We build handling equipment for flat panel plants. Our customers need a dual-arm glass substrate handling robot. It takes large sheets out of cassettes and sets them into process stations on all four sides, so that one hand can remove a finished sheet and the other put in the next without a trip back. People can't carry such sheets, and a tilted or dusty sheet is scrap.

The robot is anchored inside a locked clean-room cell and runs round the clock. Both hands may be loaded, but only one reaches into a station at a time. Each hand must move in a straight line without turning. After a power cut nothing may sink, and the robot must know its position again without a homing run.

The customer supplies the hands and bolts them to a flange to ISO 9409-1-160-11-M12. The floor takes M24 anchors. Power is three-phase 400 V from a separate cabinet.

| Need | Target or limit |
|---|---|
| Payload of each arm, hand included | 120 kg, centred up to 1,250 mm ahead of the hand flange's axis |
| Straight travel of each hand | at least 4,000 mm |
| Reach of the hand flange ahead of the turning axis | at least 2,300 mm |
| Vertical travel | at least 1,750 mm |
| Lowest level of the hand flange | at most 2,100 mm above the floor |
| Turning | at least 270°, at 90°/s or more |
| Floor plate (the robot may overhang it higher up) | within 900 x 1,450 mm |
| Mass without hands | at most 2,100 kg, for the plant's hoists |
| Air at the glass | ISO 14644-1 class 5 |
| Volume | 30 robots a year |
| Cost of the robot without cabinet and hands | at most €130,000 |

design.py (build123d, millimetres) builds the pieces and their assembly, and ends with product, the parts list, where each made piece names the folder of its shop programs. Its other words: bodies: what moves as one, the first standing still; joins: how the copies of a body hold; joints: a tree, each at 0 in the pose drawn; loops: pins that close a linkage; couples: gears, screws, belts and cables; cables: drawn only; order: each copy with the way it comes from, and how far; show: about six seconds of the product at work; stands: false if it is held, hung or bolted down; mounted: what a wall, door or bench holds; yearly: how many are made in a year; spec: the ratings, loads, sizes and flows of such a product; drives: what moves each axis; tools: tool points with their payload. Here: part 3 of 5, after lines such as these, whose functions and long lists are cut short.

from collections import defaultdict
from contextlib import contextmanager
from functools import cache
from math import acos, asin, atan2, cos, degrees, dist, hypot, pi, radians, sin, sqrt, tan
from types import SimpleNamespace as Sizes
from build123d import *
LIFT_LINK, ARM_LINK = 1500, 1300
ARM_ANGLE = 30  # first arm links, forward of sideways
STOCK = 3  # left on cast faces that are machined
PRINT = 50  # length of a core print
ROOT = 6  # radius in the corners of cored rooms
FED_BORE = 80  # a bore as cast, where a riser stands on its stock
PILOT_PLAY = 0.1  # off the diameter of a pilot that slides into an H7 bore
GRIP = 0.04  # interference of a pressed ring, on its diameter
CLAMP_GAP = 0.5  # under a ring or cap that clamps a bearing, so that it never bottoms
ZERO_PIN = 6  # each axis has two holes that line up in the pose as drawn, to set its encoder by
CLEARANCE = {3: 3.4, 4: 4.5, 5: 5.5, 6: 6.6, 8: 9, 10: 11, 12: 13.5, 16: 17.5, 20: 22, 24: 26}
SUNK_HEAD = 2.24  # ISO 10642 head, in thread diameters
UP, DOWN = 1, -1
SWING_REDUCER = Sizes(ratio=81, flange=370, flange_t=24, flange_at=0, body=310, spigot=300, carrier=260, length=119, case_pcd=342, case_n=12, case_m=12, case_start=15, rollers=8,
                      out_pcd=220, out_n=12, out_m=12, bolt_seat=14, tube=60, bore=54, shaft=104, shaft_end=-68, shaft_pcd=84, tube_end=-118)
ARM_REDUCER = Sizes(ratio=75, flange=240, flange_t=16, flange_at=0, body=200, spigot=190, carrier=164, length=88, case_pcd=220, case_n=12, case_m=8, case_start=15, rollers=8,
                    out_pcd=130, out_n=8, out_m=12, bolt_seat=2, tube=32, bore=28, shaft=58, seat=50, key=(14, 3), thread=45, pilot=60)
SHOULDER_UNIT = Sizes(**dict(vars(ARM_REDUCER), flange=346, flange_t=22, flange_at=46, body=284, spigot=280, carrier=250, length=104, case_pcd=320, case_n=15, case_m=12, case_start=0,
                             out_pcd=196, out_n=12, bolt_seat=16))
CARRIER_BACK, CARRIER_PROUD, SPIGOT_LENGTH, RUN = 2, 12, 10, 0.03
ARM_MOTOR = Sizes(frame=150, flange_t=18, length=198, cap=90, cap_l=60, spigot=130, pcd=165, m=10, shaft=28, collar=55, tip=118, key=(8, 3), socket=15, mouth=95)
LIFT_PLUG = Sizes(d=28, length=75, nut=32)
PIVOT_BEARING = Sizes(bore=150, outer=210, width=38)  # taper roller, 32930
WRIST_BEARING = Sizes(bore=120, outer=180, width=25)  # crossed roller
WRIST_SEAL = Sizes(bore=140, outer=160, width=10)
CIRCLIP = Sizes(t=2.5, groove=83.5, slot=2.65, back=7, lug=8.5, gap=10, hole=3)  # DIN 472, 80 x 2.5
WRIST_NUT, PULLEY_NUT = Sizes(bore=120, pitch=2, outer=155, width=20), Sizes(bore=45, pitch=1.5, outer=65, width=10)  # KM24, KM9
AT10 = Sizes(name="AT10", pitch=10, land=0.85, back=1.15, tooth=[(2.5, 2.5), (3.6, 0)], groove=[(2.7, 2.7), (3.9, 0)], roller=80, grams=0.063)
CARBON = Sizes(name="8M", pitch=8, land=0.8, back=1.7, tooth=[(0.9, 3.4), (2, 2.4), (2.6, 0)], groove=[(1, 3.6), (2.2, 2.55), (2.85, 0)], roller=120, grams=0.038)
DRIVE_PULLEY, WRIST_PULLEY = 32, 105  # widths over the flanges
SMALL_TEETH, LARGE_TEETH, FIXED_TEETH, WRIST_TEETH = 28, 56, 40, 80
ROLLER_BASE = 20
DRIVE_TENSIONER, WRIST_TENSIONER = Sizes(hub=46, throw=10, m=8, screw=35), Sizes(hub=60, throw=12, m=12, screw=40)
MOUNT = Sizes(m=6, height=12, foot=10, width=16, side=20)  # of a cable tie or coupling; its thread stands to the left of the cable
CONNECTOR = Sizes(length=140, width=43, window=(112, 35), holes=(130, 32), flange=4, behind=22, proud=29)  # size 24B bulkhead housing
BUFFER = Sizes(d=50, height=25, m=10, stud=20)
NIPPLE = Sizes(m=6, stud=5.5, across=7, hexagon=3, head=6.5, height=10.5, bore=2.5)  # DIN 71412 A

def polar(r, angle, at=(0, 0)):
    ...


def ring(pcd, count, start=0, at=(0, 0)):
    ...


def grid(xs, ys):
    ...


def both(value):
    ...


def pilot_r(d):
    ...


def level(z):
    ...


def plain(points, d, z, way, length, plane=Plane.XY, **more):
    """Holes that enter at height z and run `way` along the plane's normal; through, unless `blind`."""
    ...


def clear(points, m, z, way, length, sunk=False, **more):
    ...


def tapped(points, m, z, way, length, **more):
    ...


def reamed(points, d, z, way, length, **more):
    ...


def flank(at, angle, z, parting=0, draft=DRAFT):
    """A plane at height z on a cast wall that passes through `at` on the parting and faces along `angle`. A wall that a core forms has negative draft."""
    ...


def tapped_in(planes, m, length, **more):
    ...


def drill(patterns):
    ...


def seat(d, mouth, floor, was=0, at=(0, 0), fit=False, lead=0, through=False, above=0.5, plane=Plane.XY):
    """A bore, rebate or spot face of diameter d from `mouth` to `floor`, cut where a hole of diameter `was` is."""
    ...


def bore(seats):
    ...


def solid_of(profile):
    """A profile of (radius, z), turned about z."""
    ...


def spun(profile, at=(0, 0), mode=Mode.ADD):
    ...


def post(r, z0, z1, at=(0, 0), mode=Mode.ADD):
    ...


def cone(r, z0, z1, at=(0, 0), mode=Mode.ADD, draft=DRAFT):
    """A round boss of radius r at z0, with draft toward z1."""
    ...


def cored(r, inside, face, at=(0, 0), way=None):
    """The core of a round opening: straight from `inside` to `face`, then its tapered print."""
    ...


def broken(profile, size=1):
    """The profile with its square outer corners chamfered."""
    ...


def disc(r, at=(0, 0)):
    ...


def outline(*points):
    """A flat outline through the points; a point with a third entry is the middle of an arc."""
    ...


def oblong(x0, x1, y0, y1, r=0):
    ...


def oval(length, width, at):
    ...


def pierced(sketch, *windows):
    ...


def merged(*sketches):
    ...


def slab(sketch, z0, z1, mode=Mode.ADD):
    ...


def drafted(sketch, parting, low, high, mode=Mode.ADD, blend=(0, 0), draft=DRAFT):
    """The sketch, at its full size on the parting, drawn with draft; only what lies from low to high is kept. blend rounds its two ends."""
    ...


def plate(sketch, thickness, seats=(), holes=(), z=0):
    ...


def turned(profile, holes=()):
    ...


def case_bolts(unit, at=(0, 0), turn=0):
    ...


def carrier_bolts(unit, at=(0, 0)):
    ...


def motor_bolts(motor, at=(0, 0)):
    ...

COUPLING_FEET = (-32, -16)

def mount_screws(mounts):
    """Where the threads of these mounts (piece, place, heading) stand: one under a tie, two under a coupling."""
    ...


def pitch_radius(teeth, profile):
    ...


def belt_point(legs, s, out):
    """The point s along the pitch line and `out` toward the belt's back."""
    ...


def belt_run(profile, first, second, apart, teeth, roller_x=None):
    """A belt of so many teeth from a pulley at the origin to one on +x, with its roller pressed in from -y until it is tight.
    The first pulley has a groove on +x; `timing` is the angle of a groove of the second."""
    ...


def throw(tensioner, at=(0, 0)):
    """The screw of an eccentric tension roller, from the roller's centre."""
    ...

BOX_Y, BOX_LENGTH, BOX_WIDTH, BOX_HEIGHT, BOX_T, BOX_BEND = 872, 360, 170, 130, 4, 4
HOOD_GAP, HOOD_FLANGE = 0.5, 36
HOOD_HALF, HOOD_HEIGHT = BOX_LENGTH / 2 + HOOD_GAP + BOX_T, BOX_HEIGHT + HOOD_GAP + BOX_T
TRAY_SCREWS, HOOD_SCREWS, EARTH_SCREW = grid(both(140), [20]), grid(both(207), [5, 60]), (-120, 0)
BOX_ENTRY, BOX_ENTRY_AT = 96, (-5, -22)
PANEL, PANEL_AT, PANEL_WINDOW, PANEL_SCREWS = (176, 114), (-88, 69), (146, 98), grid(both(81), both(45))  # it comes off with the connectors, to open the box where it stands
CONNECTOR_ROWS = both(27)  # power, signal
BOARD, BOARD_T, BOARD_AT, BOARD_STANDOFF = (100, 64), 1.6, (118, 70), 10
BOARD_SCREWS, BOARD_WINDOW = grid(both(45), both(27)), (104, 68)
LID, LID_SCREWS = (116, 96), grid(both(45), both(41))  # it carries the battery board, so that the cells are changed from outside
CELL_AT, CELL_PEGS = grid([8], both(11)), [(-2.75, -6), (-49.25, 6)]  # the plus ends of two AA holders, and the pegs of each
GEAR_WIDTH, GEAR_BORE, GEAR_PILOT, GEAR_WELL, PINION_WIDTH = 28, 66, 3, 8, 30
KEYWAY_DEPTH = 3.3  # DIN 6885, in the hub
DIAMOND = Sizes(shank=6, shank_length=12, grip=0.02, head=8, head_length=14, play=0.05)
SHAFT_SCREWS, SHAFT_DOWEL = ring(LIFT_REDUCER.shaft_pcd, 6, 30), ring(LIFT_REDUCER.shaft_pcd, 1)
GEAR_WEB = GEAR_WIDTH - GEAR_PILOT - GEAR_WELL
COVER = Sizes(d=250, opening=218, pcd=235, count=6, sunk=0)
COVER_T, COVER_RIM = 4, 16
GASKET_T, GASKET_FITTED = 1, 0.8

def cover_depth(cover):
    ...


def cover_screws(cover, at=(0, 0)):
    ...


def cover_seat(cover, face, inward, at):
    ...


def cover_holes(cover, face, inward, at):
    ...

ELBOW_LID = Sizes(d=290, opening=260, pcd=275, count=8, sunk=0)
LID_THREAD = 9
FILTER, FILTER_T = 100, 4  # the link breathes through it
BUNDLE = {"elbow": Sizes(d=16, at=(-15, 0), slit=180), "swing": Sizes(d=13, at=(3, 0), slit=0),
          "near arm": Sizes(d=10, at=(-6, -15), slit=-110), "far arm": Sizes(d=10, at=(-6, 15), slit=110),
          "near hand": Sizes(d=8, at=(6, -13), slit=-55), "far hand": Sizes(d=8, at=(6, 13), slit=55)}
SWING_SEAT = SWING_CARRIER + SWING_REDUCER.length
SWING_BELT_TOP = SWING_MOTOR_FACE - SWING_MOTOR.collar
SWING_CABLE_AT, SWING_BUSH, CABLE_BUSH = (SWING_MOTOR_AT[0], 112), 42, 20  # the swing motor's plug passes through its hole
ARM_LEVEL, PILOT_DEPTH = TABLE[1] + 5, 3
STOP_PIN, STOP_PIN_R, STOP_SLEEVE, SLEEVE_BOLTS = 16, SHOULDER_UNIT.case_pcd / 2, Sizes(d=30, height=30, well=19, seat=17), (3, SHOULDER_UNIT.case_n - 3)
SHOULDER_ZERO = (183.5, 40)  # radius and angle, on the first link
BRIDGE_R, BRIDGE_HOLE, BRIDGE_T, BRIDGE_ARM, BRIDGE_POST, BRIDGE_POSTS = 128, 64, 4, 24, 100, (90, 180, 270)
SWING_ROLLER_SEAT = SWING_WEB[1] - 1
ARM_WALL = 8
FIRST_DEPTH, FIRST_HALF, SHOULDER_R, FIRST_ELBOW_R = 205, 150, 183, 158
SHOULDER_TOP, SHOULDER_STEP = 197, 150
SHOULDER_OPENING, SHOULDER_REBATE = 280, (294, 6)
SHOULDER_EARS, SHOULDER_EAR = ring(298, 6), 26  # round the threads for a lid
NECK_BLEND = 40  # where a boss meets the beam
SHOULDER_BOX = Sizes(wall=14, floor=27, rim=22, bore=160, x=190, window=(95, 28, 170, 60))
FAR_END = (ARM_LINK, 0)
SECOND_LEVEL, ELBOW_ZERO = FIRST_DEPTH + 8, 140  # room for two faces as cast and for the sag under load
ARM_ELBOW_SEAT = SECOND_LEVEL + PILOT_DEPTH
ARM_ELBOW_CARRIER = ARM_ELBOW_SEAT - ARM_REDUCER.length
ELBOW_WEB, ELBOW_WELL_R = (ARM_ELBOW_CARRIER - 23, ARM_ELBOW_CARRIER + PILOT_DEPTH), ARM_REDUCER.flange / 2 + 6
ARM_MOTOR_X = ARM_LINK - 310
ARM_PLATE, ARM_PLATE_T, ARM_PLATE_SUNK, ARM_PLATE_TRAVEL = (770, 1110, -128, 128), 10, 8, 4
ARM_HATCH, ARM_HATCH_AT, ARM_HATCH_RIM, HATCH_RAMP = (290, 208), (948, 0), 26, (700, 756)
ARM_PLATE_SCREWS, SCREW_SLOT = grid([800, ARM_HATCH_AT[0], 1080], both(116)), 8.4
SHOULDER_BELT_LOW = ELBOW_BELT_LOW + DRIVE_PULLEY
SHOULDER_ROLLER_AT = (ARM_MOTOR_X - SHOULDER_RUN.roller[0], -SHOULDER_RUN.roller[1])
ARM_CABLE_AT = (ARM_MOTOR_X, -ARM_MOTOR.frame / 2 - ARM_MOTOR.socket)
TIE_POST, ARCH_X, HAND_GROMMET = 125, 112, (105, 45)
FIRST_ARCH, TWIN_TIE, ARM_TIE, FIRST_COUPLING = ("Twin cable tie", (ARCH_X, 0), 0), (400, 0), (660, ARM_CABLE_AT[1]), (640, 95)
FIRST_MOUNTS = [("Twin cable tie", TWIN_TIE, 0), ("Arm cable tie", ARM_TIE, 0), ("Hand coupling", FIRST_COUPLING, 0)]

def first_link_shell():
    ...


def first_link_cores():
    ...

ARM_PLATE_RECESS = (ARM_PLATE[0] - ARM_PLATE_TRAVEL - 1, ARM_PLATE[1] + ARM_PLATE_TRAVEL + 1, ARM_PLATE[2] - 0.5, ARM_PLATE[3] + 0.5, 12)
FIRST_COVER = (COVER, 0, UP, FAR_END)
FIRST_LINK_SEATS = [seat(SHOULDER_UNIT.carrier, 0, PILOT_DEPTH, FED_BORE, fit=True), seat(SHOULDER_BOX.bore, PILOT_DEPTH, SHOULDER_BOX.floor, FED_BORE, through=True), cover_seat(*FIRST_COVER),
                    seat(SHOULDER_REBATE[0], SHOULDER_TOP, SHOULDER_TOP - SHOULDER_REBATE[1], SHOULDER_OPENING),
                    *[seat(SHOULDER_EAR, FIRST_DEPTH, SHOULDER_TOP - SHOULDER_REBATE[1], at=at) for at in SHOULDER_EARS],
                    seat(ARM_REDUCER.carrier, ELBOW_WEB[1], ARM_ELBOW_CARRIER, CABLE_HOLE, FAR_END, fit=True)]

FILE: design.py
FIRST_LINK_HOLES = [tapped(carrier_bolts(SHOULDER_UNIT), SHOULDER_UNIT.out_m, PILOT_DEPTH, UP, SHOULDER_BOX.floor - PILOT_DEPTH), cover_holes(*FIRST_COVER),
                    tapped(SHOULDER_EARS, 4, SHOULDER_TOP - SHOULDER_REBATE[1], DOWN, 8, blind=True),
                    clear(mount_screws(FIRST_MOUNTS), MOUNT.m, 0, UP, ARM_WALL, sunk=True), tapped(mount_screws([FIRST_ARCH]), MOUNT.m, SHOULDER_BOX.floor, DOWN, 12, blind=True),
                    tapped(carrier_bolts(ARM_REDUCER, FAR_END), ARM_REDUCER.out_m, ARM_ELBOW_CARRIER, DOWN, ARM_ELBOW_CARRIER - ELBOW_WEB[0]),
                    tapped(ARM_PLATE_SCREWS, 8, ARM_PLATE_SUNK, UP, ARM_HATCH_RIM - ARM_PLATE_SUNK), tapped([(STOP_PIN_R, 0)], STOP_PIN, 0, UP, SHOULDER_BOX.floor),
                    reamed([polar(*SHOULDER_ZERO)], ZERO_PIN, 0, UP, SHOULDER_BOX.floor), reamed([polar(ELBOW_ZERO, angle, FAR_END) for angle in both(2 * ARM_ANGLE)], ZERO_PIN, FIRST_DEPTH, DOWN, 10, blind=True)]


@cache
def make_first_link():
    with BuildPart() as link:
        add(first_link_shell())
        add(first_link_cores(), mode=Mode.SUBTRACT)
        slab(oblong(*ARM_PLATE_RECESS), -1, ARM_PLATE_SUNK, Mode.SUBTRACT)
        bore(FIRST_LINK_SEATS)
        drill(FIRST_LINK_HOLES)
    return link.part


def shoulder_lid_flat():
    return merged(disc(SHOULDER_REBATE[0] / 2 - 1), *[disc(SHOULDER_EAR / 2 - 1, at) for at in SHOULDER_EARS])


def make_shoulder_lid():
    return plate(shoulder_lid_flat(), COVER_T, holes=[clear(SHOULDER_EARS, 4, COVER_T, DOWN, COVER_T, sunk=True)])


def make_shoulder_lid_gasket():
    return plate(pierced(shoulder_lid_flat(), disc(SHOULDER_OPENING / 2), *[disc(CLEARANCE[4] / 2, at) for at in SHOULDER_EARS]), GASKET_T)


ARM_PLATE_SEATS = [seat(ARM_MOTOR.spigot, 0, ARM_PLATE_T, ARM_MOTOR.spigot - 3, (ARM_MOTOR_X, 0), fit=True, lead=0.5, through=True)]
ARM_PLATE_HOLES = [tapped(motor_bolts(ARM_MOTOR, (ARM_MOTOR_X, 0)), ARM_MOTOR.m, 0, UP, ARM_PLATE_T), plain([ARM_CABLE_AT], CABLE_BUSH, 0, UP, ARM_PLATE_T)]


def arm_plate_flat():
    """It slides in its slots to tighten the elbow belt; then the roller slides in the cross slot to tighten the shoulder belt."""
    with BuildSketch() as flat:
        add(oblong(*ARM_PLATE, 14))
        add(disc(ARM_PLATE_SEATS[0].was / 2, ARM_PLATE_SEATS[0].at), mode=Mode.SUBTRACT)
        with Locations(*ARM_PLATE_SCREWS):
            SlotCenterToCenter(2 * ARM_PLATE_TRAVEL, SCREW_SLOT, mode=Mode.SUBTRACT)
        with Locations(SHOULDER_ROLLER_AT):
            SlotCenterToCenter(2 * DRIVE_TENSIONER.throw, SCREW_SLOT, rotation=90, mode=Mode.SUBTRACT)
    return flat.sketch


def make_arm_motor_plate():
    return plate(arm_plate_flat(), ARM_PLATE_T, ARM_PLATE_SEATS, ARM_PLATE_HOLES)


# ---------------------------------------------------------------- second arm link and wrist
SECOND_DEPTH, SECOND_HALF, SECOND_ELBOW_R, WRIST_R = 200, 150, 161, 133
TAPER_FROM, TAPER_TO = (ARM_LINK - 235, 148), (ARM_LINK - 30, 114)
ELBOW_OPENING, MID_OPENING, OPENING_RIM = ELBOW_LID.opening, (290, 214), 25
SECOND_FLOOR, SECOND_TAPER = 24, (150, 230)  # floor and rim are thick from wall to wall round the elbow, and run out between these radii
# Hand flange to ISO 9409-1-160-11-M12. It stands proud of the link, so that the hand turns clear
HAND_FLANGE, HAND_FLANGE_T, HAND_FACE, HAND_PILOT, HAND_PILOT_DEPTH, HAND_PIN, HAND_SINK = 200, 18, SECOND_DEPTH + 6, 100, 8, 12, 13
HAND_DOWEL, *HAND_SCREWS = ring(160, 12)
WRIST_OPENING, SOCKET_SEAT, WRIST_BORE, SOCKET_SCREWS = 45, 30, 25, ring(37, 4, 45)
CLAMP, CLAMP_T, CLAMP_BORE, CLAMP_SCREWS = 222, 15, WRIST_SEAL.outer - 2 * STOCK, ring(198, 12)

WRIST_RACE = HAND_FACE - HAND_FLANGE_T - 2 - CLAMP_T
WRIST_SHOULDER, CLAMP_BED = WRIST_RACE - WRIST_BEARING.width, WRIST_RACE - CLAMP_GAP
# The wrist bearing lies between two lip seals, in the clamp ring and in the link. Grease goes in and out through the two holes of its outer ring
WRIST_LIP, WRIST_GREASE, GREASE_WAY = WRIST_SHOULDER - WRIST_SEAL.width - 1, (-75, 105), 4.5
WRIST_PORTS = [flank(polar(WRIST_R, angle, FAR_END), angle, WRIST_SHOULDER + WRIST_BEARING.width / 2) for angle in WRIST_GREASE]
WRIST_ZERO = 121  # takes the gauge that sets the hand's heading from the flange's dowel
WRIST_BELT_LOW, SPINDLE_END, SPINDLE_NOSE = 26, 100, 100
WRIST_PULLEY_SCREWS, WRIST_PULLEY_DOWEL, WRIST_PULLEY_WEB, WRIST_PULLEY_WELL = ring(76, 8, 22.5), ring(76, 1), 14, 160
FIXED_PULLEY_PCD, FIXED_PULLEY_BORE = 70, 40
FIXED_PULLEY_SCREWS = ring(FIXED_PULLEY_PCD, 6, 30)
WRIST_RUN = belt_run(CARBON, FIXED_TEETH, WRIST_TEETH, ARM_LINK, 387, ARM_LINK / 2)
WRIST_ROLLER_SEAT, WRIST_ROLLER_PAD, WRIST_ROLLER_SCREW = 24, WRIST_TENSIONER.hub / 2 + WRIST_TENSIONER.throw, throw(WRIST_TENSIONER, WRIST_RUN.roller)
MIDDLE = (ARM_LINK / 2, 0)
# How far the screws, lid, rebate and rim of the middle opening lie beyond its edge
MIDDLE_LAND = Sizes(screws=7, lid=14, rebate=15, rim=19)
MIDDLE_LID_SCREWS = [polar(MID_OPENING[1] / 2 + MIDDLE_LAND.screws, 90 - 90 * way + angle, (way * (MID_OPENING[0] - MID_OPENING[1]) / 2, 0)) for way in both(1) for angle in (-90, -30, 30, 90)]
SECOND_LID_BED = SECOND_DEPTH - cover_depth(ELBOW_LID)
# The hand line arches over the fixed pulley to a tie on a post, drops between the belt's spans and follows the floor, lower than the belt's edge.
# It passes under the wrist pulley in a channel, which a guard covers
SECOND_ARCH, SECOND_TIES, SECOND_COUPLING = ("Hand cable tie", (ARCH_X, 10), 180), [(290, 20), (460, 32), (630, 46), (920, 28), (1080, 8)], (760, 42)
SECOND_MOUNTS = [*[("Hand cable tie", at, 0) for at in SECOND_TIES], ("Hand coupling", SECOND_COUPLING, 0)]
GUARD, GUARD_T, GUARD_SCREWS, GUARD_CHANNEL = (ARM_LINK - 160, ARM_LINK - 70, -28, 28, 8), 4, grid([ARM_LINK - 145], both(18)), 14
GUARD_BED = ARM_WALL + BUNDLE["near hand"].d + 2


def second_body(wall):
    side = [(0, SECOND_HALF - wall), (TAPER_FROM[0], TAPER_FROM[1] - wall), (TAPER_TO[0], TAPER_TO[1] - wall)]
    bosses = [(SECOND_ELBOW_R - wall, (0, 0)), (WRIST_R - wall, FAR_END)]
    with BuildSketch() as plan:
        add(merged(outline(*side, *[(x, -y) for x, y in side[::-1]]), *[disc(*boss) for boss in bosses]))
        fillet([corner for corner in plan.vertices() if abs(corner.Y) > 1], NECK_BLEND)
    with BuildPart() as body:
        drafted(plan.sketch, 0, wall, SECOND_DEPTH - wall, blend=(ROOT, ROOT) if wall else (0, 0))
    return body.part


def mid_opening(grow, at=MIDDLE):
    return oval(MID_OPENING[0] + 2 * grow, MID_OPENING[1] + 2 * grow, at)


@cache
def second_link_shell():
    return second_body(0)


@cache
def second_link_cores():
    rim = SECOND_DEPTH - OPENING_RIM
    with BuildPart() as core:
        add(second_body(ARM_WALL))
        for face, inward, thick in ((0, UP, SECOND_FLOOR), (SECOND_DEPTH, DOWN, OPENING_RIM)):
            profile = [(0, 0), (SECOND_TAPER[1], 0), (SECOND_TAPER[1], ARM_WALL - 1), (SECOND_TAPER[0], thick), (0, thick)]
            spun([(r, face + inward * depth) for r, depth in profile], mode=Mode.SUBTRACT)
        slab(mid_opening(MIDDLE_LAND.rim), rim, SECOND_DEPTH, Mode.SUBTRACT)
        post(WRIST_R, WRIST_LIP, SECOND_DEPTH, FAR_END, Mode.SUBTRACT)
        post(WRIST_R + 2, 0, COVER_RIM, FAR_END, Mode.SUBTRACT)
        drafted(oblong(*GUARD), 0, 0, GUARD_BED, Mode.SUBTRACT)
        slab(oblong(GUARD[0] - 5, GUARD[1], *both(GUARD_CHANNEL / 2)), ARM_WALL, GUARD_BED + 1)
        cone(WRIST_ROLLER_PAD, 0, WRIST_ROLLER_SEAT + 2, WRIST_ROLLER_SCREW, Mode.SUBTRACT, draft=5)
        cored(FED_BORE / 2, SECOND_FLOOR + 1, 0)
        cored(ELBOW_OPENING / 2, rim - 1, SECOND_DEPTH)
        drafted(mid_opening(0), rim - 1, rim - 1, SECOND_DEPTH + PRINT)
        cored(CLAMP_BORE / 2, WRIST_LIP - 1, SECOND_DEPTH, FAR_END)
        cored(COVER.opening / 2, GUARD_BED + 2, 0, FAR_END)
    return core.part


SECOND_COVER = (COVER, 0, UP, FAR_END)
SECOND_LINK_SEATS = [cover_seat(ELBOW_LID, SECOND_DEPTH, DOWN, (0, 0)),
                     seat(ARM_REDUCER.flange + 4, 0, PILOT_DEPTH, FED_BORE), cover_seat(*SECOND_COVER),
                     seat(ARM_REDUCER.spigot, PILOT_DEPTH, SECOND_FLOOR, FED_BORE, fit=True, through=True),
                     seat(CLAMP + 2, SECOND_DEPTH, CLAMP_BED, CLAMP_BORE, FAR_END), seat(WRIST_BEARING.outer - GRIP, CLAMP_BED, WRIST_SHOULDER, CLAMP_BORE, FAR_END, fit=True),
                     seat(WRIST_SEAL.outer, WRIST_SHOULDER, WRIST_LIP, CLAMP_BORE, FAR_END, fit=True, lead=0.5, through=True),
                     seat(2 * WRIST_ROLLER_PAD + 2, WRIST_ROLLER_SEAT + 2, WRIST_ROLLER_SEAT, at=WRIST_ROLLER_SCREW)]
SECOND_LINK_HOLES = [tapped([*cover_screws(ELBOW_LID), *[(x + MIDDLE[0], y) for x, y in MIDDLE_LID_SCREWS]], 4, SECOND_LID_BED, DOWN, LID_THREAD, blind=True),
                     tapped(case_bolts(ARM_REDUCER), ARM_REDUCER.case_m, PILOT_DEPTH, UP, SECOND_FLOOR - PILOT_DEPTH), cover_holes(*SECOND_COVER),
                     tapped([(x + ARM_LINK, y) for x, y in CLAMP_SCREWS], 8, CLAMP_BED, DOWN, 22, blind=True), tapped([WRIST_ROLLER_SCREW], WRIST_TENSIONER.m, WRIST_ROLLER_SEAT, DOWN, WRIST_ROLLER_SEAT),
                     clear(mount_screws(SECOND_MOUNTS), MOUNT.m, 0, UP, ARM_WALL, sunk=True), tapped(mount_screws([SECOND_ARCH]), MOUNT.m, SECOND_FLOOR, DOWN, 12, blind=True),
                     clear(GUARD_SCREWS, 4, 0, UP, GUARD_BED, sunk=True), *tapped_in(WRIST_PORTS, NIPPLE.m, 10, blind=True),
                     *[plain([(0, 0)], GREASE_WAY, 0, DOWN, WRIST_R - WRIST_BEARING.outer / 2, plane=port) for port in WRIST_PORTS],
                     reamed([(-ELBOW_ZERO, 0)], ZERO_PIN, 0, UP, SECOND_FLOOR), reamed([(ARM_LINK - WRIST_ZERO, 0)], ZERO_PIN, SECOND_DEPTH, DOWN, 12, blind=True)]


@cache
def make_second_link():
    with BuildPart() as link:
        add(second_link_shell())
        add(second_link_cores(), mode=Mode.SUBTRACT)
        slab(mid_opening(MIDDLE_LAND.rebate), SECOND_LID_BED, SECOND_DEPTH + 1, Mode.SUBTRACT)
        bore(SECOND_LINK_SEATS)
        drill(SECOND_LINK_HOLES)
    return link.part


def make_middle_lid():
    return plate(mid_opening(MIDDLE_LAND.lid, (0, 0)), COVER_T, holes=[clear(MIDDLE_LID_SCREWS, 4, COVER_T, DOWN, COVER_T, sunk=True)])


def make_middle_lid_gasket():
    return plate(pierced(mid_opening(MIDDLE_LAND.lid, (0, 0)), mid_opening(0, (0, 0)), *[disc(CLEARANCE[4] / 2, at) for at in MIDDLE_LID_SCREWS]), GASKET_T)


HUB_FOOT, HUB_FLANGE_T, HUB_NECK_R = PILOT_DEPTH - CARRIER_BACK, 12, 48
ELBOW_HUB = broken([(WRIST_BORE / 2, HUB_FOOT - 3), (pilot_r(ARM_REDUCER.pilot), HUB_FOOT - 3), (pilot_r(ARM_REDUCER.pilot), HUB_FOOT), (78, HUB_FOOT), (78, HUB_FOOT + HUB_FLANGE_T), (HUB_NECK_R, HUB_FOOT + HUB_FLANGE_T),
                    (HUB_NECK_R, WRIST_BELT_LOW), (pilot_r(FIXED_PULLEY_BORE), WRIST_BELT_LOW), (pilot_r(FIXED_PULLEY_BORE), WRIST_BELT_LOW + 6), (WRIST_BORE / 2, WRIST_BELT_LOW + 6)], 0.5)
ELBOW_HUB_HOLES = [clear(carrier_bolts(ARM_REDUCER), ARM_REDUCER.out_m, HUB_FOOT + HUB_FLANGE_T, DOWN, HUB_FLANGE_T), tapped(FIXED_PULLEY_SCREWS, 10, WRIST_BELT_LOW, DOWN, 16, blind=True)]


def make_elbow_hub():
    return turned(ELBOW_HUB, ELBOW_HUB_HOLES)


SLEEVE_END = WRIST_LIP - 2
WRIST_THREAD_END, SOCKET_LEVEL = SLEEVE_END - WRIST_NUT.width - 1, HAND_FACE - HAND_PILOT_DEPTH - 18
WRIST_SPINDLE = broken([(WRIST_BORE / 2, SPINDLE_END), (pilot_r(SPINDLE_NOSE), SPINDLE_END), (pilot_r(SPINDLE_NOSE), WRIST_THREAD_END), (WRIST_BEARING.bore / 2, WRIST_THREAD_END), (WRIST_BEARING.bore / 2, WRIST_RACE),
                        (WRIST_SEAL.bore / 2, WRIST_RACE), (WRIST_SEAL.bore / 2, HAND_FACE - HAND_FLANGE_T), (HAND_FLANGE / 2, HAND_FACE - HAND_FLANGE_T), (HAND_FLANGE / 2, HAND_FACE), (HAND_PILOT / 2, HAND_FACE),
                        (HAND_PILOT / 2, HAND_FACE - HAND_PILOT_DEPTH), (WRIST_OPENING / 2, HAND_FACE - HAND_PILOT_DEPTH),
                        (WRIST_OPENING / 2, SOCKET_LEVEL), (SOCKET_SEAT / 2, SOCKET_LEVEL), (SOCKET_SEAT / 2, SOCKET_LEVEL - 24), (WRIST_BORE / 2, SOCKET_LEVEL - 24)], 0.5)
HAND_HOLES = [tapped(HAND_SCREWS, 12, HAND_FACE, DOWN, HAND_FLANGE_T, sink=HAND_SINK), reamed([HAND_DOWEL], HAND_PIN, HAND_FACE, DOWN, HAND_FLANGE_T, sink=HAND_SINK)]
WRIST_SPINDLE_HOLES = [tapped(WRIST_PULLEY_SCREWS, 10, SPINDLE_END, UP, 19, blind=True), reamed(WRIST_PULLEY_DOWEL, DIAMOND.head, SPINDLE_END, UP, DIAMOND.head_length, blind=True),
                       tapped(SOCKET_SCREWS, 3, SOCKET_LEVEL, DOWN, 6, blind=True)]


def make_wrist_spindle():
    return turned(WRIST_SPINDLE, HAND_HOLES + WRIST_SPINDLE_HOLES)


SEAL_SLEEVE = broken([(r, z) for r, zs in ((WRIST_SEAL.bore / 2, (SLEEVE_END, WRIST_SHOULDER)), ((WRIST_BEARING.bore + PILOT_PLAY) / 2, (WRIST_SHOULDER, SLEEVE_END))) for z in zs])


def make_seal_sleeve():
    """The nut clamps the bearing through it, and the lower seal runs on it"""
    return turned(SEAL_SLEEVE)


GUARD_HOLES = [tapped(GUARD_SCREWS, 4, 0, UP, GUARD_T)]


def make_cable_guard():
    return plate(oblong(*GUARD), GUARD_T, holes=GUARD_HOLES)


CLAMP_SEATS = [seat(WRIST_SEAL.outer, CLAMP_T, 0, CLAMP_BORE, fit=True, through=True)]
CLAMP_HOLES = [clear(CLAMP_SCREWS, 8, CLAMP_T, DOWN, CLAMP_T, sunk=True)]


def clamp_flat():
    return pierced(disc(CLAMP / 2), disc(CLAMP_BORE / 2))


def make_clamp_ring():
    return plate(clamp_flat(), CLAMP_T, CLAMP_SEATS, CLAMP_HOLES)


# ---------------------------------------------------------------- connector box
TRAY_REAR = Plane((0, BOX_WIDTH / 2, 0), x_dir=(-1, 0, 0), z_dir=(0, 1, 0))
CONNECTOR_SCREWS = grid(both(CONNECTOR.holes[0] / 2), both(CONNECTOR.holes[1] / 2))
TRAY_OPENINGS = [(PANEL_AT, PANEL_WINDOW, PANEL_SCREWS), (BOARD_AT, BOARD_WINDOW, LID_SCREWS)]
TRAY_HOLES = [tapped([(x - at[0], y + at[1]) for at, _, points in TRAY_OPENINGS for x, y in points], 4, 0, DOWN, BOX_T, plane=TRAY_REAR)]
PANEL_HOLES = [tapped([(x, y + row) for row in CONNECTOR_ROWS for x, y in CONNECTOR_SCREWS], 4, 0, UP, BOX_T)]
LID_HOLES = [tapped(BOARD_SCREWS, 3, 0, UP, BOX_T)]


def channel(width, height, r):
    """The section of a U that stands open at y = height, with corners of radius r at y = 0."""
    with BuildSketch() as section:
        Rectangle(width, height, align=(Align.CENTER, Align.MIN))
        fillet(section.vertices().group_by(Axis.Y)[0], r)
    return section.sketch


def make_connector_tray():
    with BuildPart() as tray:
        with BuildSketch(Plane.YZ):
            add(channel(BOX_WIDTH, BOX_HEIGHT, BOX_BEND + BOX_T))
            add(Pos(0, BOX_T) * channel(BOX_WIDTH - 2 * BOX_T, BOX_HEIGHT, BOX_BEND), mode=Mode.SUBTRACT)
        extrude(amount=BOX_LENGTH / 2, both=True)
        fillet(tray.edges().filter_by(Axis.Y).group_by(Axis.Z)[-1], BOX_BEND)
        with BuildSketch(TRAY_REAR):
            for (x, z), window, _ in TRAY_OPENINGS:
                with Locations((-x, z)):
                    RectangleRounded(*window, 2)
        extrude(amount=-BOX_T, mode=Mode.SUBTRACT)
        drill([clear([*TRAY_SCREWS, EARTH_SCREW], 6, 0, UP, BOX_T), *TRAY_HOLES])
    return tray.part


def make_connector_hood():
    edge, inner = HOOD_HALF + HOOD_FLANGE, HOOD_HALF - BOX_T
    side = [(edge, 0), (inner, 0), (inner, HOOD_HEIGHT - BOX_T)], [(HOOD_HALF, HOOD_HEIGHT), (HOOD_HALF, BOX_T), (edge, BOX_T)]
    with BuildPart() as hood:
        with BuildSketch(Plane.XZ) as section:
            Polygon(*side[0], *[(-x, z) for x, z in side[0][::-1] + side[1][::-1]], *side[1], align=None)
            for x, z, r in ((inner, 0, BOX_BEND + BOX_T), (HOOD_HALF, HOOD_HEIGHT, BOX_BEND + BOX_T), (inner, HOOD_HEIGHT - BOX_T, BOX_BEND), (HOOD_HALF, BOX_T, BOX_BEND)):
                fillet([v for v in section.vertices() if dist((abs(v.X), v.Y), (x, z)) < 0.01], r)
        extrude(amount=BOX_WIDTH / 2, both=True)
        drill([clear(HOOD_SCREWS, 6, 0, UP, BOX_T), plain([BOX_ENTRY_AT], BOX_ENTRY, HOOD_HEIGHT, DOWN, BOX_T)])
    return hood.part


def panel_flat():
    windows = [Pos(0, row) * oblong(*both(CONNECTOR.window[0] / 2), *both(CONNECTOR.window[1] / 2), 2) for row in CONNECTOR_ROWS]
    return pierced(oblong(*both(PANEL[0] / 2), *both(PANEL[1] / 2), 5), *windows, *[disc(CLEARANCE[4] / 2, at) for at in PANEL_SCREWS])


def make_connector_panel():
    return plate(panel_flat(), BOX_T, holes=PANEL_HOLES)


def lid_flat():
    return pierced(oblong(*both(LID[0] / 2), *both(LID[1] / 2), 5), *[disc(CLEARANCE[4] / 2, at) for at in LID_SCREWS])


def make_battery_lid():
    return plate(lid_flat(), BOX_T, holes=LID_HOLES)


def make_battery_board():
    return plate(oblong(*both(BOARD[0] / 2), *both(BOARD[1] / 2)), BOARD_T,
                 holes=[plain(BOARD_SCREWS, 3.2, 0, UP, BOARD_T), plain([(x + u, y + v) for x, y in CELL_AT for u, v in CELL_PEGS], 2.6, 0, UP, BOARD_T)])


# ---------------------------------------------------------------- screws, pins and nuts
CAP_HEAD = {4: 7, 6: 10, 8: 13, 10: 16, 12: 18, 16: 24}
CAP_KEY = {4: 3, 6: 5, 8: 6, 10: 8, 12: 10, 16: 14}
SUNK_KEY = {4: 2.5, 6: 4, 8: 5, 10: 6}
PLAIN_WASHER = {8: (8.4, 16, 1.6), 10: (10.5, 20, 2)}


def hexagon(across):
    with BuildSketch() as sketch:
        RegularPolygon(across / 2, 6, major_radius=False)
    return sketch.sketch


def shank(m, length):
    tip = min(0.6, 0.12 * m)
    return [(0, -length), (m / 2 - tip, -length), (m / 2, tip - length)]


@cache
def make_cap_screw(m, length):
    r = CAP_HEAD[m] / 2
    with BuildPart() as screw:
        spun([*shank(m, length), (m / 2, 0), (r, 0), (r, 0.9 * m), (r - 0.09 * m, m), (0, m)])
        slab(hexagon(CAP_KEY[m]), 0.45 * m, m, Mode.SUBTRACT)
    return screw.part


@cache
def make_sunk_screw(m, length):
    r = SUNK_HEAD * m / 2
    with BuildPart() as screw:
        spun([*shank(m, length), (m / 2, m / 2 - r), (r, 0), (0, 0)])
        slab(hexagon(SUNK_KEY[m]), -0.44 * m, 0, Mode.SUBTRACT)
    return screw.part


@cache
def make_button_screw(m, length):
    dome = [(0.875, 0), (0.875, 0.08), (0.79, 0.22), (0.6, 0.42), (0.38, 0.55), (0, 0.55)]
    with BuildPart() as screw:
        spun([*shank(m, length), (m / 2, 0), *[(r * m, z * m) for r, z in dome]])
        slab(hexagon(SUNK_KEY[m]), 0.22 * m, 0.55 * m, Mode.SUBTRACT)
    return screw.part


@cache
def make_set_screw(m, length):
    with BuildPart() as screw:
        spun([*shank(m, length), (m / 2, 0), (0, 0)])
        slab(hexagon(m / 2), -0.39 * length, 0, Mode.SUBTRACT)
    return screw.part


@cache
def make_pan_screw():
    with BuildPart() as screw:
        spun([*shank(3, 6), (1.5, 0), (2.8, 0), (2.8, 1.1), (1.6, 2.4), (0, 2.4)])
        slab(merged(oblong(-1.4, 1.4, -0.3, 0.3), oblong(-0.3, 0.3, -1.4, 1.4)), 1, 2.4, Mode.SUBTRACT)
    return screw.part


@cache
def make_dowel(d, length):
    return turned(broken([(0, 0), (d / 2, 0), (d / 2, length), (0, length)], d / 10))


def make_diamond_pin():
    """The shank reaches from z = 0 down; the lands of the head, a quarter of its diameter wide, lie on y."""
    r, land, top, seated = (DIAMOND.head - DIAMOND.play) / 2, DIAMOND.head / 8, DIAMOND.head_length, DIAMOND.shank + DIAMOND.grip
    flanks = [(land, r), (0.85 * r, 0), (land, -r)]
    with BuildPart() as diamond:
        spun([(0, 0), (r, 0), (r, top - 1.5), (r - 0.5, top), (0, top)])
        slab(outline(*flanks, *[(-x, -y) for x, y in flanks]), 0, top, Mode.INTERSECT)
        spun([*shank(seated, DIAMOND.shank_length), (seated / 2, 0), (0, 0)])
    return diamond.part


@cache
def make_plain_washer(m):
    hole, across, t = PLAIN_WASHER[m]
    return turned([(hole / 2, 0), (across / 2, 0), (across / 2, t), (hole / 2, t)])


TIE_ROD_LENGTH, NUT_HEIGHT = 385, 8.4


@cache
def make_tie_rod():
    return turned([*shank(10, TIE_ROD_LENGTH), (5, 0), (0, 0)])


@cache
def make_nut():
    with BuildPart() as nut:
        slab(pierced(hexagon(16), disc(5)), 0, NUT_HEIGHT)
        spun([(0, 0), (8, 0), (9.5, 1.2), (9.5, NUT_HEIGHT - 1.2), (8, NUT_HEIGHT), (0, NUT_HEIGHT)], mode=Mode.INTERSECT)
    return nut.part


@cache
def make_dome_nut():
    with BuildPart() as nut:
        slab(hexagon(16), 0, 8)
        post(7.6, 8, 12.4)
        with Locations((0, 0, 12.4)):
            Sphere(7.6)
        post(5, 0, 12, mode=Mode.SUBTRACT)
    return nut.part


def make_shaft_nut(size):
    """DIN 981; it bears on z = 0."""
    r, face = size.outer / 2, (size.bore + size.outer) / 4
    with BuildPart() as nut:
        spun([(size.bore / 2, 0), (face, 0), (r, (r - face) * 0.58), (r, size.width), (size.bore / 2, size.width)])
        for angle in range(0, 360, 90):
            slab(Rot(0, 0, angle) * oblong(0.93 * r, r + 1, *both(0.08 * r)), 0, size.width, Mode.SUBTRACT)
    return nut.part


@cache
def make_circlip():
    """Sprung into its groove; it thins toward its lugs at -y."""
    r, beside_gap = CIRCLIP.groove / 2, CIRCLIP.gap / 2 + CIRCLIP.hole
    with BuildPart() as clip:
        with BuildSketch():
            add(pierced(disc(r), disc(r - 0.8 * CIRCLIP.back, (0, -0.2 * CIRCLIP.back))))
            add(oblong(*both(beside_gap + CIRCLIP.hole), -r, CIRCLIP.lug + 1 - r))
            Circle(r, mode=Mode.INTERSECT)
            add(oblong(*both(CIRCLIP.gap / 2), -r, 0), mode=Mode.SUBTRACT)
            with Locations(*grid(both(beside_gap), [CIRCLIP.lug - CIRCLIP.hole + 1 - r])):
                Circle(CIRCLIP.hole / 2, mode=Mode.SUBTRACT)
        extrude(amount=CIRCLIP.t)
    return clip.part


BOARD_SPACER = Sizes(m=3, across=5.5, length=BOARD_STANDOFF, stud=BOX_T, studs=1)
BRIDGE_SPACER, TIE_SPACER = Sizes(m=6, across=10, length=BRIDGE_POST, stud=10, studs=1), Sizes(m=MOUNT.m, across=10, length=TIE_POST, stud=10, studs=2)


def make_standoff(size):
    r, neck = size.m / 2, size.m / 4
    stud = [*shank(size.m, size.stud), (r, -neck), (0.8 * r, -neck), (0.8 * r, 0), (0, 0)]
    with BuildPart() as standoff:
        slab(hexagon(size.across), 0, size.length)
        spun(stud)
        if size.studs == 2:
            spun([(x, size.length - z) for x, z in stud])
        else:
            post(r, size.length - 2 * size.m, size.length, mode=Mode.SUBTRACT)
    return standoff.part


@cache
def make_buffer():
    with BuildPart() as buffer:
        post(BUFFER.d / 2, 0, BUFFER.height)
        fillet(buffer.faces().sort_by(Axis.Z)[-1].edges(), 3)
        spun([*shank(BUFFER.m, BUFFER.stud), (BUFFER.m / 2, 0), (0, 0)])
    return buffer.part


@cache
def make_grease_nipple():
    n, r = NIPPLE, NIPPLE.head / 2
    head = [(3, 0), (2.45, 1.4), (2.45, 2.8), (r, 3.8), (r, 4.9), (1.6, n.height - n.hexagon), (0, n.height - n.hexagon)]
    with BuildPart() as nipple:
        slab(Rot(0, 0, 30) * hexagon(n.across), 0, n.hexagon)
        spun([*shank(n.m, n.stud), *[(x, n.hexagon + z) for x, z in head]])
        post(1, n.height - 0.5, n.height, mode=Mode.SUBTRACT)
        with Locations((0, 0, n.height - 0.9)):
            Sphere(0.9)
        post(n.bore / 2, -n.stud, n.hexagon, mode=Mode.SUBTRACT)
    return nipple.part


# ---------------------------------------------------------------- bearings and seals; a row of rollers is drawn as one ridge on the inner ring
def raceway(bearing, gap):
    middle, high, w = (bearing.bore + bearing.outer) / 4, (bearing.outer - bearing.bore) / 8, bearing.width
    land = middle + (1 if gap else -1)
    return [(land, 0), (land, 0.15 * w - gap), (middle + high + gap, 0.25 * w - gap), (middle + high + gap, 0.75 * w + gap), (land, 0.85 * w + gap), (land, w)]


def make_outer_ring(bearing, greased=()):
    r = bearing.outer / 2
    holes = [plain([(0, 0)], 3, 0, DOWN, (bearing.outer - bearing.bore) / 8, plane=flank(polar(r, angle), angle, bearing.width / 2, draft=0)) for angle in greased]
    return turned(broken([*raceway(bearing, RUN), (r, bearing.width), (r, 0)]), holes)


def make_inner_ring(bearing):
    return turned(broken([*raceway(bearing, 0), (bearing.bore / 2, bearing.width), (bearing.bore / 2, 0)]))


CUP_WIDTH, CUP_TRACK, CAGE_PROUD = 30, (94, 100), 3  # the cup's back lies on z = 0, and the cage stands out behind it


@cache
def make_taper_cup():
    r = PIVOT_BEARING.outer / 2
    return turned(broken([(CUP_TRACK[0] + RUN, 0), (r, 0), (r, CUP_WIDTH), (CUP_TRACK[1] + RUN, CUP_WIDTH)]))


@cache
def make_taper_cone():
    r, (small, large), w = PIVOT_BEARING.bore / 2, CUP_TRACK, PIVOT_BEARING.width
    track = lambda z: (small + (large - small) * z / CUP_WIDTH, z)
    cage = [(r + 12, 3), (r + 12, -CAGE_PROUD), (r + 16, -CAGE_PROUD), (r + 16, 2)]
    return turned(broken([(r, 0), (r + 9, 0), (r + 9, 4), *cage, track(1), track(CUP_WIDTH - 1), (r + 16, CUP_WIDTH + 2), (r + 16, w), (r, w)]))


def make_lip_seal(seal):
    """The air side lies on z = 0; the lip is drawn as it sits on its shaft."""
    r, h, w = seal.bore / 2, (seal.outer - seal.bore) / 2, seal.width
    shell = [(0.93, 0), (1, 0.1), (1, 0.9), (0.93, 1), (0.76, 1), (0.72, 0.95), (0.72, 0.28)]
    lip = [(0.3, 0.28), (0.25, 0.42), (0.3, 0.56), (0.36, 0.8), (0.3, 0.95), (0.23, 0.95), (0, 0.72), (0.2, 0.28), (0.22, 0)]
    return turned([*[(r + a * h, b * w) for a, b in shell], *[(r + a * w, b * w) for a, b in lip]])


def make_grommet(hole, cable, panel):
    """The panel reaches from z = 0 down."""
    r, lip = hole / 2, 2.5
    return turned(broken([(cable / 2, lip), (r + lip, lip), (r + lip, 0), (r, 0), (r, -panel), (r + 0.8, -panel), (r - 0.5, -panel - lip), (cable / 2, -panel - lip)], 0.6))


ENTRY_GRIP, LOWER_CABLE = 8, Sizes(d=BUNDLE["elbow"].d, at=(0, 28))
ENTRY_TRUNK = (5, -15)


def make_cable_entry():
    """It is split, and grips each cable in a bore of its own"""
    r = BOX_ENTRY / 2
    with BuildPart() as entry:
        add(make_grommet(BOX_ENTRY, BOX_ENTRY - 10, BOX_T))
        post(r - 4, -BOX_T - ENTRY_GRIP, 2.5)
        drill([plain([(x + c.at[0], y + c.at[1])], c.d, 2.5, DOWN, BOX_T + ENTRY_GRIP + 2.5) for (x, y), cables in ((ENTRY_TRUNK, BUNDLE.values()), ((0, 0), [LOWER_CABLE])) for c in cables])
    return entry.part


def make_air_filter():
    return plate(disc(FILTER / 2), FILTER_T)


# ---------------------------------------------------------------- reducers
SHOULDER_REDUCER = Sizes(**vars(SHOULDER_UNIT), pulley=SHOULDER_UNIT.length - PILOT_DEPTH + SHOULDER_BELT_LOW)
ARM_ELBOW_REDUCER = Sizes(**vars(ARM_REDUCER), pulley=ARM_ELBOW_SEAT - SHOULDER_BELT_LOW)
INPUT_THREAD, INPUT_TAP = PULLEY_NUT.width + 2, 16


def ridge(r, middle, half, gap=0, high=8):
    """A row of bearings, or the groove that it runs in."""
    return [(r + gap, middle - half - gap), (r + high + gap, middle - half - gap), (r + high + gap, middle + half + gap), (r + gap, middle + half + gap)]


def main_races(unit, gap):
    """The two main bearings; in the case, the pin ring lies between them."""
    r, middle, apart = pilot_r(unit.carrier), (unit.length - CARRIER_PROUD) / 2, unit.length / 4
    rows = [(middle - apart, 5), *[(middle, apart - 8)] * bool(gap), (middle + apart, 5)]
    return [point for z, half in rows for point in ridge(r, z, half, gap, unit.rollers)]


def input_race(unit, gap):
    return ridge(unit.shaft / 2, unit.length / 2, 10, gap)


def make_reducer_case(unit):
    r, end, (low, high) = pilot_r(unit.carrier) + RUN, unit.length - CARRIER_PROUD, (unit.flange_at, unit.flange_at + unit.flange_t)
    back = min(0, low - SPIGOT_LENGTH)
    return turned(broken([(r, end), (unit.body / 2, end), (unit.body / 2, high), (unit.flange / 2, high), (unit.flange / 2, low), (pilot_r(unit.spigot), low),
                          (pilot_r(unit.spigot), back), (r, back), *main_races(unit, RUN)]), [clear(case_bolts(unit), unit.case_m, low, UP, unit.flange_t)])


def make_reducer_carrier(unit):
    """With its centre tube. The large units are driven at the back, the arm units at the front."""
    r, room, tube, hole = pilot_r(unit.carrier), unit.shaft / 2 + RUN, unit.tube / 2, unit.bore / 2
    rim = [(r, CARRIER_BACK), *main_races(unit, 0), (r, unit.length)]
    if hasattr(unit, "pulley"):
        end, pilot = unit.pulley + DRIVE_PULLEY + INPUT_THREAD + 2, unit.pilot / 2
        core = [(room, unit.length), *input_race(unit, RUN)[::-1], (room, 19), (tube, 19), (tube, end), (hole, end), (hole, CARRIER_BACK + 4), (pilot, CARRIER_BACK + 4), (pilot, CARRIER_BACK)]
    else:
        floor = unit.length - 19
        core = [(hole, unit.length), (hole, unit.tube_end), (tube, unit.tube_end), (tube, floor), (room, floor), *input_race(unit, RUN)[::-1], (room, CARRIER_BACK)]
    with BuildPart() as carrier:
        spun(broken(rim + core, 0.5))
        drill([clear(carrier_bolts(unit), unit.out_m, CARRIER_BACK, UP, unit.length)])
        for at in carrier_bolts(unit):
            post(CAP_HEAD[unit.out_m] / 2 + 1, 0, unit.bolt_seat, at, Mode.SUBTRACT)
    return carrier.part


def make_reducer_input(unit):
    """With the rim of the cycloid discs that it swings round the pin ring; their webs and teeth are left out"""
    r, hole = unit.shaft / 2, unit.tube / 2 + 1
    with BuildPart() as shaft:
        spun([(max(x, pilot_r(unit.carrier) + 1), z) for x, z in ridge(pilot_r(unit.carrier), (unit.length - CARRIER_PROUD) / 2, unit.length / 4 - 8, -0.2, unit.rollers)])
        if hasattr(unit, "pulley"):
            neck, end = unit.pulley + DRIVE_PULLEY - 1, unit.pulley + DRIVE_PULLEY + INPUT_THREAD
            spun(broken([(hole, 20), (r, 20), *input_race(unit, 0), (r, unit.pulley), (unit.seat / 2, unit.pulley), (unit.seat / 2, neck), (unit.thread / 2, neck), (unit.thread / 2, end), (hole, end)], 0.5))
            slab(oblong(hole + 3, unit.seat / 2 + unit.key[1], *both(unit.key[0] / 2)), unit.pulley + 2, neck - 2)
        else:
            spun(broken([(hole, unit.shaft_end), (r, unit.shaft_end), *input_race(unit, 0), (r, unit.length - 20), (hole, unit.length - 20)], 0.5))
            drill([tapped(SHAFT_SCREWS, 6, unit.shaft_end, UP, INPUT_TAP, blind=True), reamed(SHAFT_DOWEL, DIAMOND.head, unit.shaft_end, UP, DIAMOND.head_length, blind=True)])
    return shaft.part


# ---------------------------------------------------------------- servo motors; the socket stands on the +y side
CENTRE_TAP, SOCKET_LENGTH, MOTOR_SPIGOT, MOTOR_STEP = 26, 40, 4, 2


def motor_rooms(motor):
    """Radius and ends of the rotor, then of the brake."""
    return (0.27 * motor.frame, -0.62 * motor.length, -motor.flange_t - 8), (0.34 * motor.frame, -motor.length, -0.72 * motor.length)


def socket_mouth(motor):
    return 0, motor.frame / 2 + motor.socket, -motor.mouth


def make_motor_case(motor):
    half, notch = motor.frame / 2, motor.pcd / sqrt(8) - motor.m
    body, (rotor, brake) = half - MOTOR_STEP, motor_rooms(motor)
    with BuildPart() as case:
        slab(oblong(*both(half), *both(half)), -motor.flange_t, 0)
        post(motor.pcd / 2 + 1.2 * motor.m, -motor.flange_t, 0, mode=Mode.INTERSECT)
        slab(pierced(oblong(*both(body), *both(body)), *[Rot(0, 0, angle) * oblong(notch, 2 * half, notch, 2 * half, 6) for angle in range(0, 360, 90)]), -motor.length, -motor.flange_t)
        post(pilot_r(motor.spigot), 0, MOTOR_SPIGOT)
        post(0.7 * motor.socket + 2, -motor.mouth - SOCKET_LENGTH, -motor.mouth, socket_mouth(motor)[:2])
        slab(oblong(*both(0.6 * motor.socket), body, half + motor.socket), -motor.mouth - SOCKET_LENGTH, -motor.mouth - SOCKET_LENGTH / 3)
        post(motor.shaft / 2 + 4 + RUN, -motor.length, MOTOR_SPIGOT, mode=Mode.SUBTRACT)
        post(rotor[0] + 0.5, rotor[1] - RUN, rotor[2] + RUN, mode=Mode.SUBTRACT)
        post(*brake, mode=Mode.SUBTRACT)
        drill([clear(motor_bolts(motor), motor.m, 0, DOWN, motor.flange_t)])
    return case.part


def make_motor_rotor(motor):
    r, (core, back, front), end = motor.shaft / 2, motor_rooms(motor)[0], -motor.length - 20
    with BuildPart() as rotor:
        spun(broken([(0, end), (r + 4, end), (r + 4, back), (core, back), (core, front), (r + 4, front), (r + 4, motor.collar), (r, motor.collar), (r, motor.tip), (0, motor.tip)], 0.5))
        slab(oblong(r - 4, r + motor.key[1], *both(motor.key[0] / 2)), motor.collar + 2, motor.tip - 2)
        drill([tapped([(0, 0)], 10, motor.tip, DOWN, CENTRE_TAP, blind=True)])
    return rotor.part


def make_motor_brake(motor):
    r, back, front = motor_rooms(motor)[1]
    hole = motor.shaft / 2 + 4.5
    return turned([(hole, back), (r, back), (r, front), (hole, front)])


def make_motor_plug():
    """z = 0 is the mouth of its socket."""
    r, nut, end = LIFT_PLUG.d / 2, LIFT_PLUG.nut / 2, LIFT_PLUG.length
    return turned(broken([(0, 0), (nut, 0), (nut, 20), (r, 20), (r, end - 15), (r - 3, end - 12), (r - 3, end), (0, end)]))


def make_motor_encoder(motor):
    with BuildPart() as encoder:
        slab(oblong(*both(motor.cap / 2), *both(motor.cap / 2), 10), -motor.length - motor.cap_l, -motor.length)
        fillet(encoder.faces().sort_by(Axis.Z)[0].edges(), 4)
        post(motor.shaft / 2 + 4.5, -motor.length - 22, -motor.length, mode=Mode.SUBTRACT)
    return encoder.part


# ---------------------------------------------------------------- pulleys, belts and tension rollers
PULLEY_FLANGE, PULLEY_FLANGE_T = 4, 1.5

def toothed(teeth, width, profile=AT10, phase=0, flanges=2):
    """A pulley from z = 0, with a groove at the angle `phase`. All shafts are upright, so each has a flange under its belt, and all but the
    driven pulleys of the two short belts one above it too; those two hang with z downward."""
    r, rim = pitch_radius(teeth, profile), PULLEY_FLANGE_T
    for z in (width - rim, 0)[:flanges]:
        post(r + PULLEY_FLANGE, z, z + rim)
    points = [polar(r - profile.land - depth, phase + degrees((k * profile.pitch + u) / r)) for k in range(teeth) for u, depth in both_flanks(profile.groove)]
    slab(Face(Wire.make_polygon(points)), rim * (flanges - 1), width - rim)


def both_flanks(half):
    return [(-u, depth) for u, depth in half[::-1]] + half


@cache
def make_keyed_pulley(teeth, shaft, key, flanges=2):
    with BuildPart() as pulley:
        toothed(teeth, DRIVE_PULLEY, flanges=flanges)
        bore([seat(shaft, 0, DRIVE_PULLEY, lead=0.5, through=True)])
        slab(oblong(0, shaft / 2 + KEYWAY_DEPTH, *both(key / 2)), 0, DRIVE_PULLEY, Mode.SUBTRACT)
    return pulley.part


SWING_PULLEY_WEB = SWING_BELT_TOP - SWING_SEAT + SWING_REDUCER.shaft_end


def make_swing_pulley():
    """z = 0 is its top; the hub lies on the reducer's input."""
    with BuildPart() as pulley:
        toothed(LARGE_TEETH, DRIVE_PULLEY, flanges=1)
        post(SWING_REDUCER.shaft / 2 + 10, DRIVE_PULLEY, SWING_PULLEY_WEB + GEAR_PILOT)
        bore([seat(SWING_REDUCER.shaft, 0, SWING_PULLEY_WEB - GEAR_WEB), seat(SWING_REDUCER.shaft, SWING_PULLEY_WEB + GEAR_PILOT, SWING_PULLEY_WEB, lead=0.5),
              seat(GEAR_BORE, 0, SWING_PULLEY_WEB, through=True)])
        drill([clear(SHAFT_SCREWS, 6, SWING_PULLEY_WEB, DOWN, GEAR_WEB), reamed(SHAFT_DOWEL, DIAMOND.shank, SWING_PULLEY_WEB, DOWN, GEAR_WEB)])
    return pulley.part


@cache
def make_fixed_pulley():
    """It turns in its slots by one tooth, to set the heading of the hand."""
    with BuildPart() as pulley:
        toothed(FIXED_TEETH, WRIST_PULLEY, CARBON)
        bore([seat(FIXED_PULLEY_BORE, 0, WRIST_PULLEY, lead=0.5, through=True)])
        with BuildSketch():
            with PolarLocations(FIXED_PULLEY_PCD / 2, len(FIXED_PULLEY_SCREWS), 30):
                SlotCenterToCenter(pi * FIXED_PULLEY_PCD / FIXED_TEETH, CLEARANCE[10], rotation=90)
        extrude(amount=WRIST_PULLEY, mode=Mode.SUBTRACT)
    return pulley.part


@cache
def make_wrist_pulley():
    web = SPINDLE_END - WRIST_BELT_LOW
    with BuildPart() as pulley:
        toothed(WRIST_TEETH, WRIST_PULLEY, CARBON, WRIST_RUN.timing)
        bore([seat(WRIST_PULLEY_WELL, WRIST_PULLEY, web + 10), seat(SPINDLE_NOSE, web + 10, web, lead=0.5), seat(WRIST_PULLEY_WELL, 0, web - WRIST_PULLEY_WEB), seat(WRIST_BORE + 10, 0, web, through=True)])
        drill([clear(WRIST_PULLEY_SCREWS, 10, web, DOWN, WRIST_PULLEY_WEB), reamed(WRIST_PULLEY_DOWEL, DIAMOND.shank, web, DOWN, WRIST_PULLEY_WEB)])
    return pulley.part


def make_belt(run, width, room):
    """It lies in the middle of pulleys that reach from z = 0 to `room`."""
    back, s, profile = [], 0, run.profile
    for leg in run.legs:
        back += [belt_point(run.legs, s, profile.back), (*belt_point(run.legs, s + leg.arc / 2, profile.back), "arc"), belt_point(run.legs, s + leg.arc, profile.back)]
        s += leg.arc + leg.run
    teeth = [belt_point(run.legs, run.start + k * profile.pitch + u, -profile.land - depth) for k in range(run.teeth) for u, depth in both_flanks(profile.tooth)]
    with BuildPart() as belt:
        extrude(level((room - width) / 2) * Face(outline(*back).outer_wire(), [Wire.make_polygon(teeth)]), amount=width, dir=(0, 0, 1), clean=False)
    return belt.part


SWING_ROLLER = Sizes(**vars(DRIVE_TENSIONER), d=AT10.roller, rise=SWING_BELT_TOP - DRIVE_PULLEY - SWING_ROLLER_SEAT, width=DRIVE_PULLEY, eccentric=True)
SHOULDER_ROLLER = Sizes(**vars(DRIVE_TENSIONER), d=AT10.roller, rise=SHOULDER_BELT_LOW - ARM_PLATE_SUNK, width=DRIVE_PULLEY, eccentric=False)
WRIST_ROLLER = Sizes(**vars(WRIST_TENSIONER), d=CARBON.roller, rise=WRIST_BELT_LOW - WRIST_ROLLER_SEAT, width=WRIST_PULLEY, eccentric=True)


def make_roller_hub(roller):
    """An eccentric one is turned about its screw to tighten the belt; the other is screwed on from below, through a slot."""
    r, top, screw = roller.hub / 2, roller.rise + roller.width, throw(roller)
    with BuildPart() as hub:
        spun([(0, 0), (r, 0), (r, roller.rise - RUN), (r - 3, roller.rise - RUN), (r - 3, top + RUN), (r, top + RUN), (r, top + 2), (0, top + 2)])
        if roller.eccentric:
            slab(hexagon(roller.hub - 10), top + 2, top + 8)
            bore([seat(CAP_HEAD[roller.m] + 1, top + 8, ROLLER_BASE, at=screw)])
        drill([clear([screw], roller.m, 0, UP, ROLLER_BASE) if roller.eccentric else tapped([(0, 0)], roller.m, 0, UP, ROLLER_BASE, blind=True)])
    return hub.part


def make_roller(roller):
    r, top = roller.hub / 2 - 3 + RUN, roller.rise + roller.width
    return turned(broken([(r, roller.rise), (roller.d / 2, roller.rise), (roller.d / 2, top), (r, top)], 0.5))


# ---------------------------------------------------------------- connectors
@cache
def make_base_connector():
    length, width = CONNECTOR.window
    with BuildPart() as connector:
        slab(oblong(*both(CONNECTOR.length / 2), *both(CONNECTOR.width / 2), 4), 0, CONNECTOR.flange)
        slab(oblong(*both(length / 2 + 3.5), *both(CONNECTOR.width / 2), 5), CONNECTOR.flange, CONNECTOR.proud)
        slab(oblong(*both(length / 2 - 1), *both(width / 2 - 1), 3), -CONNECTOR.behind, 0)
        slab(pierced(oblong(*both(length / 2), *both(width / 2), 3), oblong(*both(length / 2 - 6), *both(width / 2 - 4), 2)), 10, CONNECTOR.proud, Mode.SUBTRACT)
        drill([clear(CONNECTOR_SCREWS, 4, 0, UP, CONNECTOR.flange), plain(grid(range(-44, 45, 8), (-8, 0, 8)), 3, CONNECTOR.proud, DOWN, 10, blind=True)])
    return connector.part


HAND_SOCKET_DEPTH, SOCKET_TAIL, SOCKET_FLANGE_T = 24, 10, 2


@cache
def make_hand_socket():
    r, tail, flange = pilot_r(SOCKET_SEAT), -HAND_SOCKET_DEPTH - SOCKET_TAIL, WRIST_OPENING / 2 - 0.5
    with BuildPart() as socket:
        spun(broken([(0, tail), (7, tail), (7, 1 - HAND_SOCKET_DEPTH), (r, 1 - HAND_SOCKET_DEPTH), (r, 0), (flange, 0), (flange, SOCKET_FLANGE_T), (12, SOCKET_FLANGE_T), (12, 16), (0, 16)], 0.5))
        drill([plain(ring(16, 8), 1.5, 16, DOWN, 8, blind=True), plain([(0, 0)], 4, 16, DOWN, 10, blind=True), clear(SOCKET_SCREWS, 3, 0, UP, SOCKET_FLANGE_T)])
        slab(oblong(10, r, -1.5, 1.5), 6, 16, Mode.SUBTRACT)
    return socket.part


EARTH_LUG = Sizes(hole=6.4, palm=11, t=2, reach=20.5, tube=6.8, barrel=9)  # for 10 mm2 and M6
TOOTHED_WASHER_T = 0.7


def make_toothed_washer():
    return plate(pierced(disc(EARTH_LUG.palm / 2), disc(EARTH_LUG.hole / 2), *[Rot(0, 0, angle) * oblong(4.3, 6, -0.3, 0.3) for angle in range(0, 360, 30)]), TOOTHED_WASHER_T)


def make_earth_lug():
    lug = EARTH_LUG
    with BuildPart() as terminal:
        slab(pierced(merged(disc(lug.palm / 2), oblong(0, lug.reach - lug.barrel + 1, *both(lug.tube / 2))), disc(lug.hole / 2)), 0, lug.t)
        with BuildSketch(Plane.YZ.offset(lug.reach)):
            with Locations((0, lug.tube / 2 + 0.1)):
                Circle(lug.tube / 2)
        extrude(amount=-lug.barrel)
    return terminal.part


# Couplings part the cables where an arm or a belt has to come off. They and the ties stand on screwed feet, and keep the cables off the belts.
# The hand line's coupling is slim enough to be drawn through an arm reducer beside the motor cable.
COUPLING_LENGTH, COUPLINGS, TWIN_SIDES = 90, {"arm": 22, "hand": 16}, {"arm": -5, "hand": 6}
BRIDGE_LEVEL = SWING_ROLLER_SEAT + BRIDGE_POST
FAN_OUT, FLOOR_RUN = BRIDGE_LEVEL + BRIDGE_T + MOUNT.height, ARM_WALL + MOUNT.height
FIRST_RUN, SECOND_RUN = [floor + TIE_POST + MOUNT.height for floor in (SHOULDER_BOX.floor, SECOND_FLOOR)]
TIED = {"Arm": {0: BUNDLE["near arm"].d}, "Hand": {0: BUNDLE["near hand"].d}, "Swing": {0: BUNDLE["swing"].d}, "Twin": {y: BUNDLE[f"near {line}"].d for line, y in TWIN_SIDES.items()}}


def mount_foot(xs):
    """It stands on z = 0, with a thread at each x."""
    edge = MOUNT.width / 2
    slab(oblong(xs[0] - edge, xs[-1] + edge, -edge, MOUNT.side + edge, 3), 0, MOUNT.foot)
    drill([tapped(grid(xs, [MOUNT.side]), MOUNT.m, 0, UP, MOUNT.foot)])


@cache
def make_coupling(d):
    r, end = d / 2, COUPLING_LENGTH / 2
    side = [(0.65 * r, end), (0.8 * r, end - 12), (0.8 * r, 14), (r, 14)]
    with BuildPart() as coupling:
        mount_foot(COUPLING_FEET)
        add(level(MOUNT.height) * Rot(0, 90, 0) * solid_of([(0, end), *side, *[(x, -z) for x, z in side[::-1]], (0, -end)]))
    return coupling.part
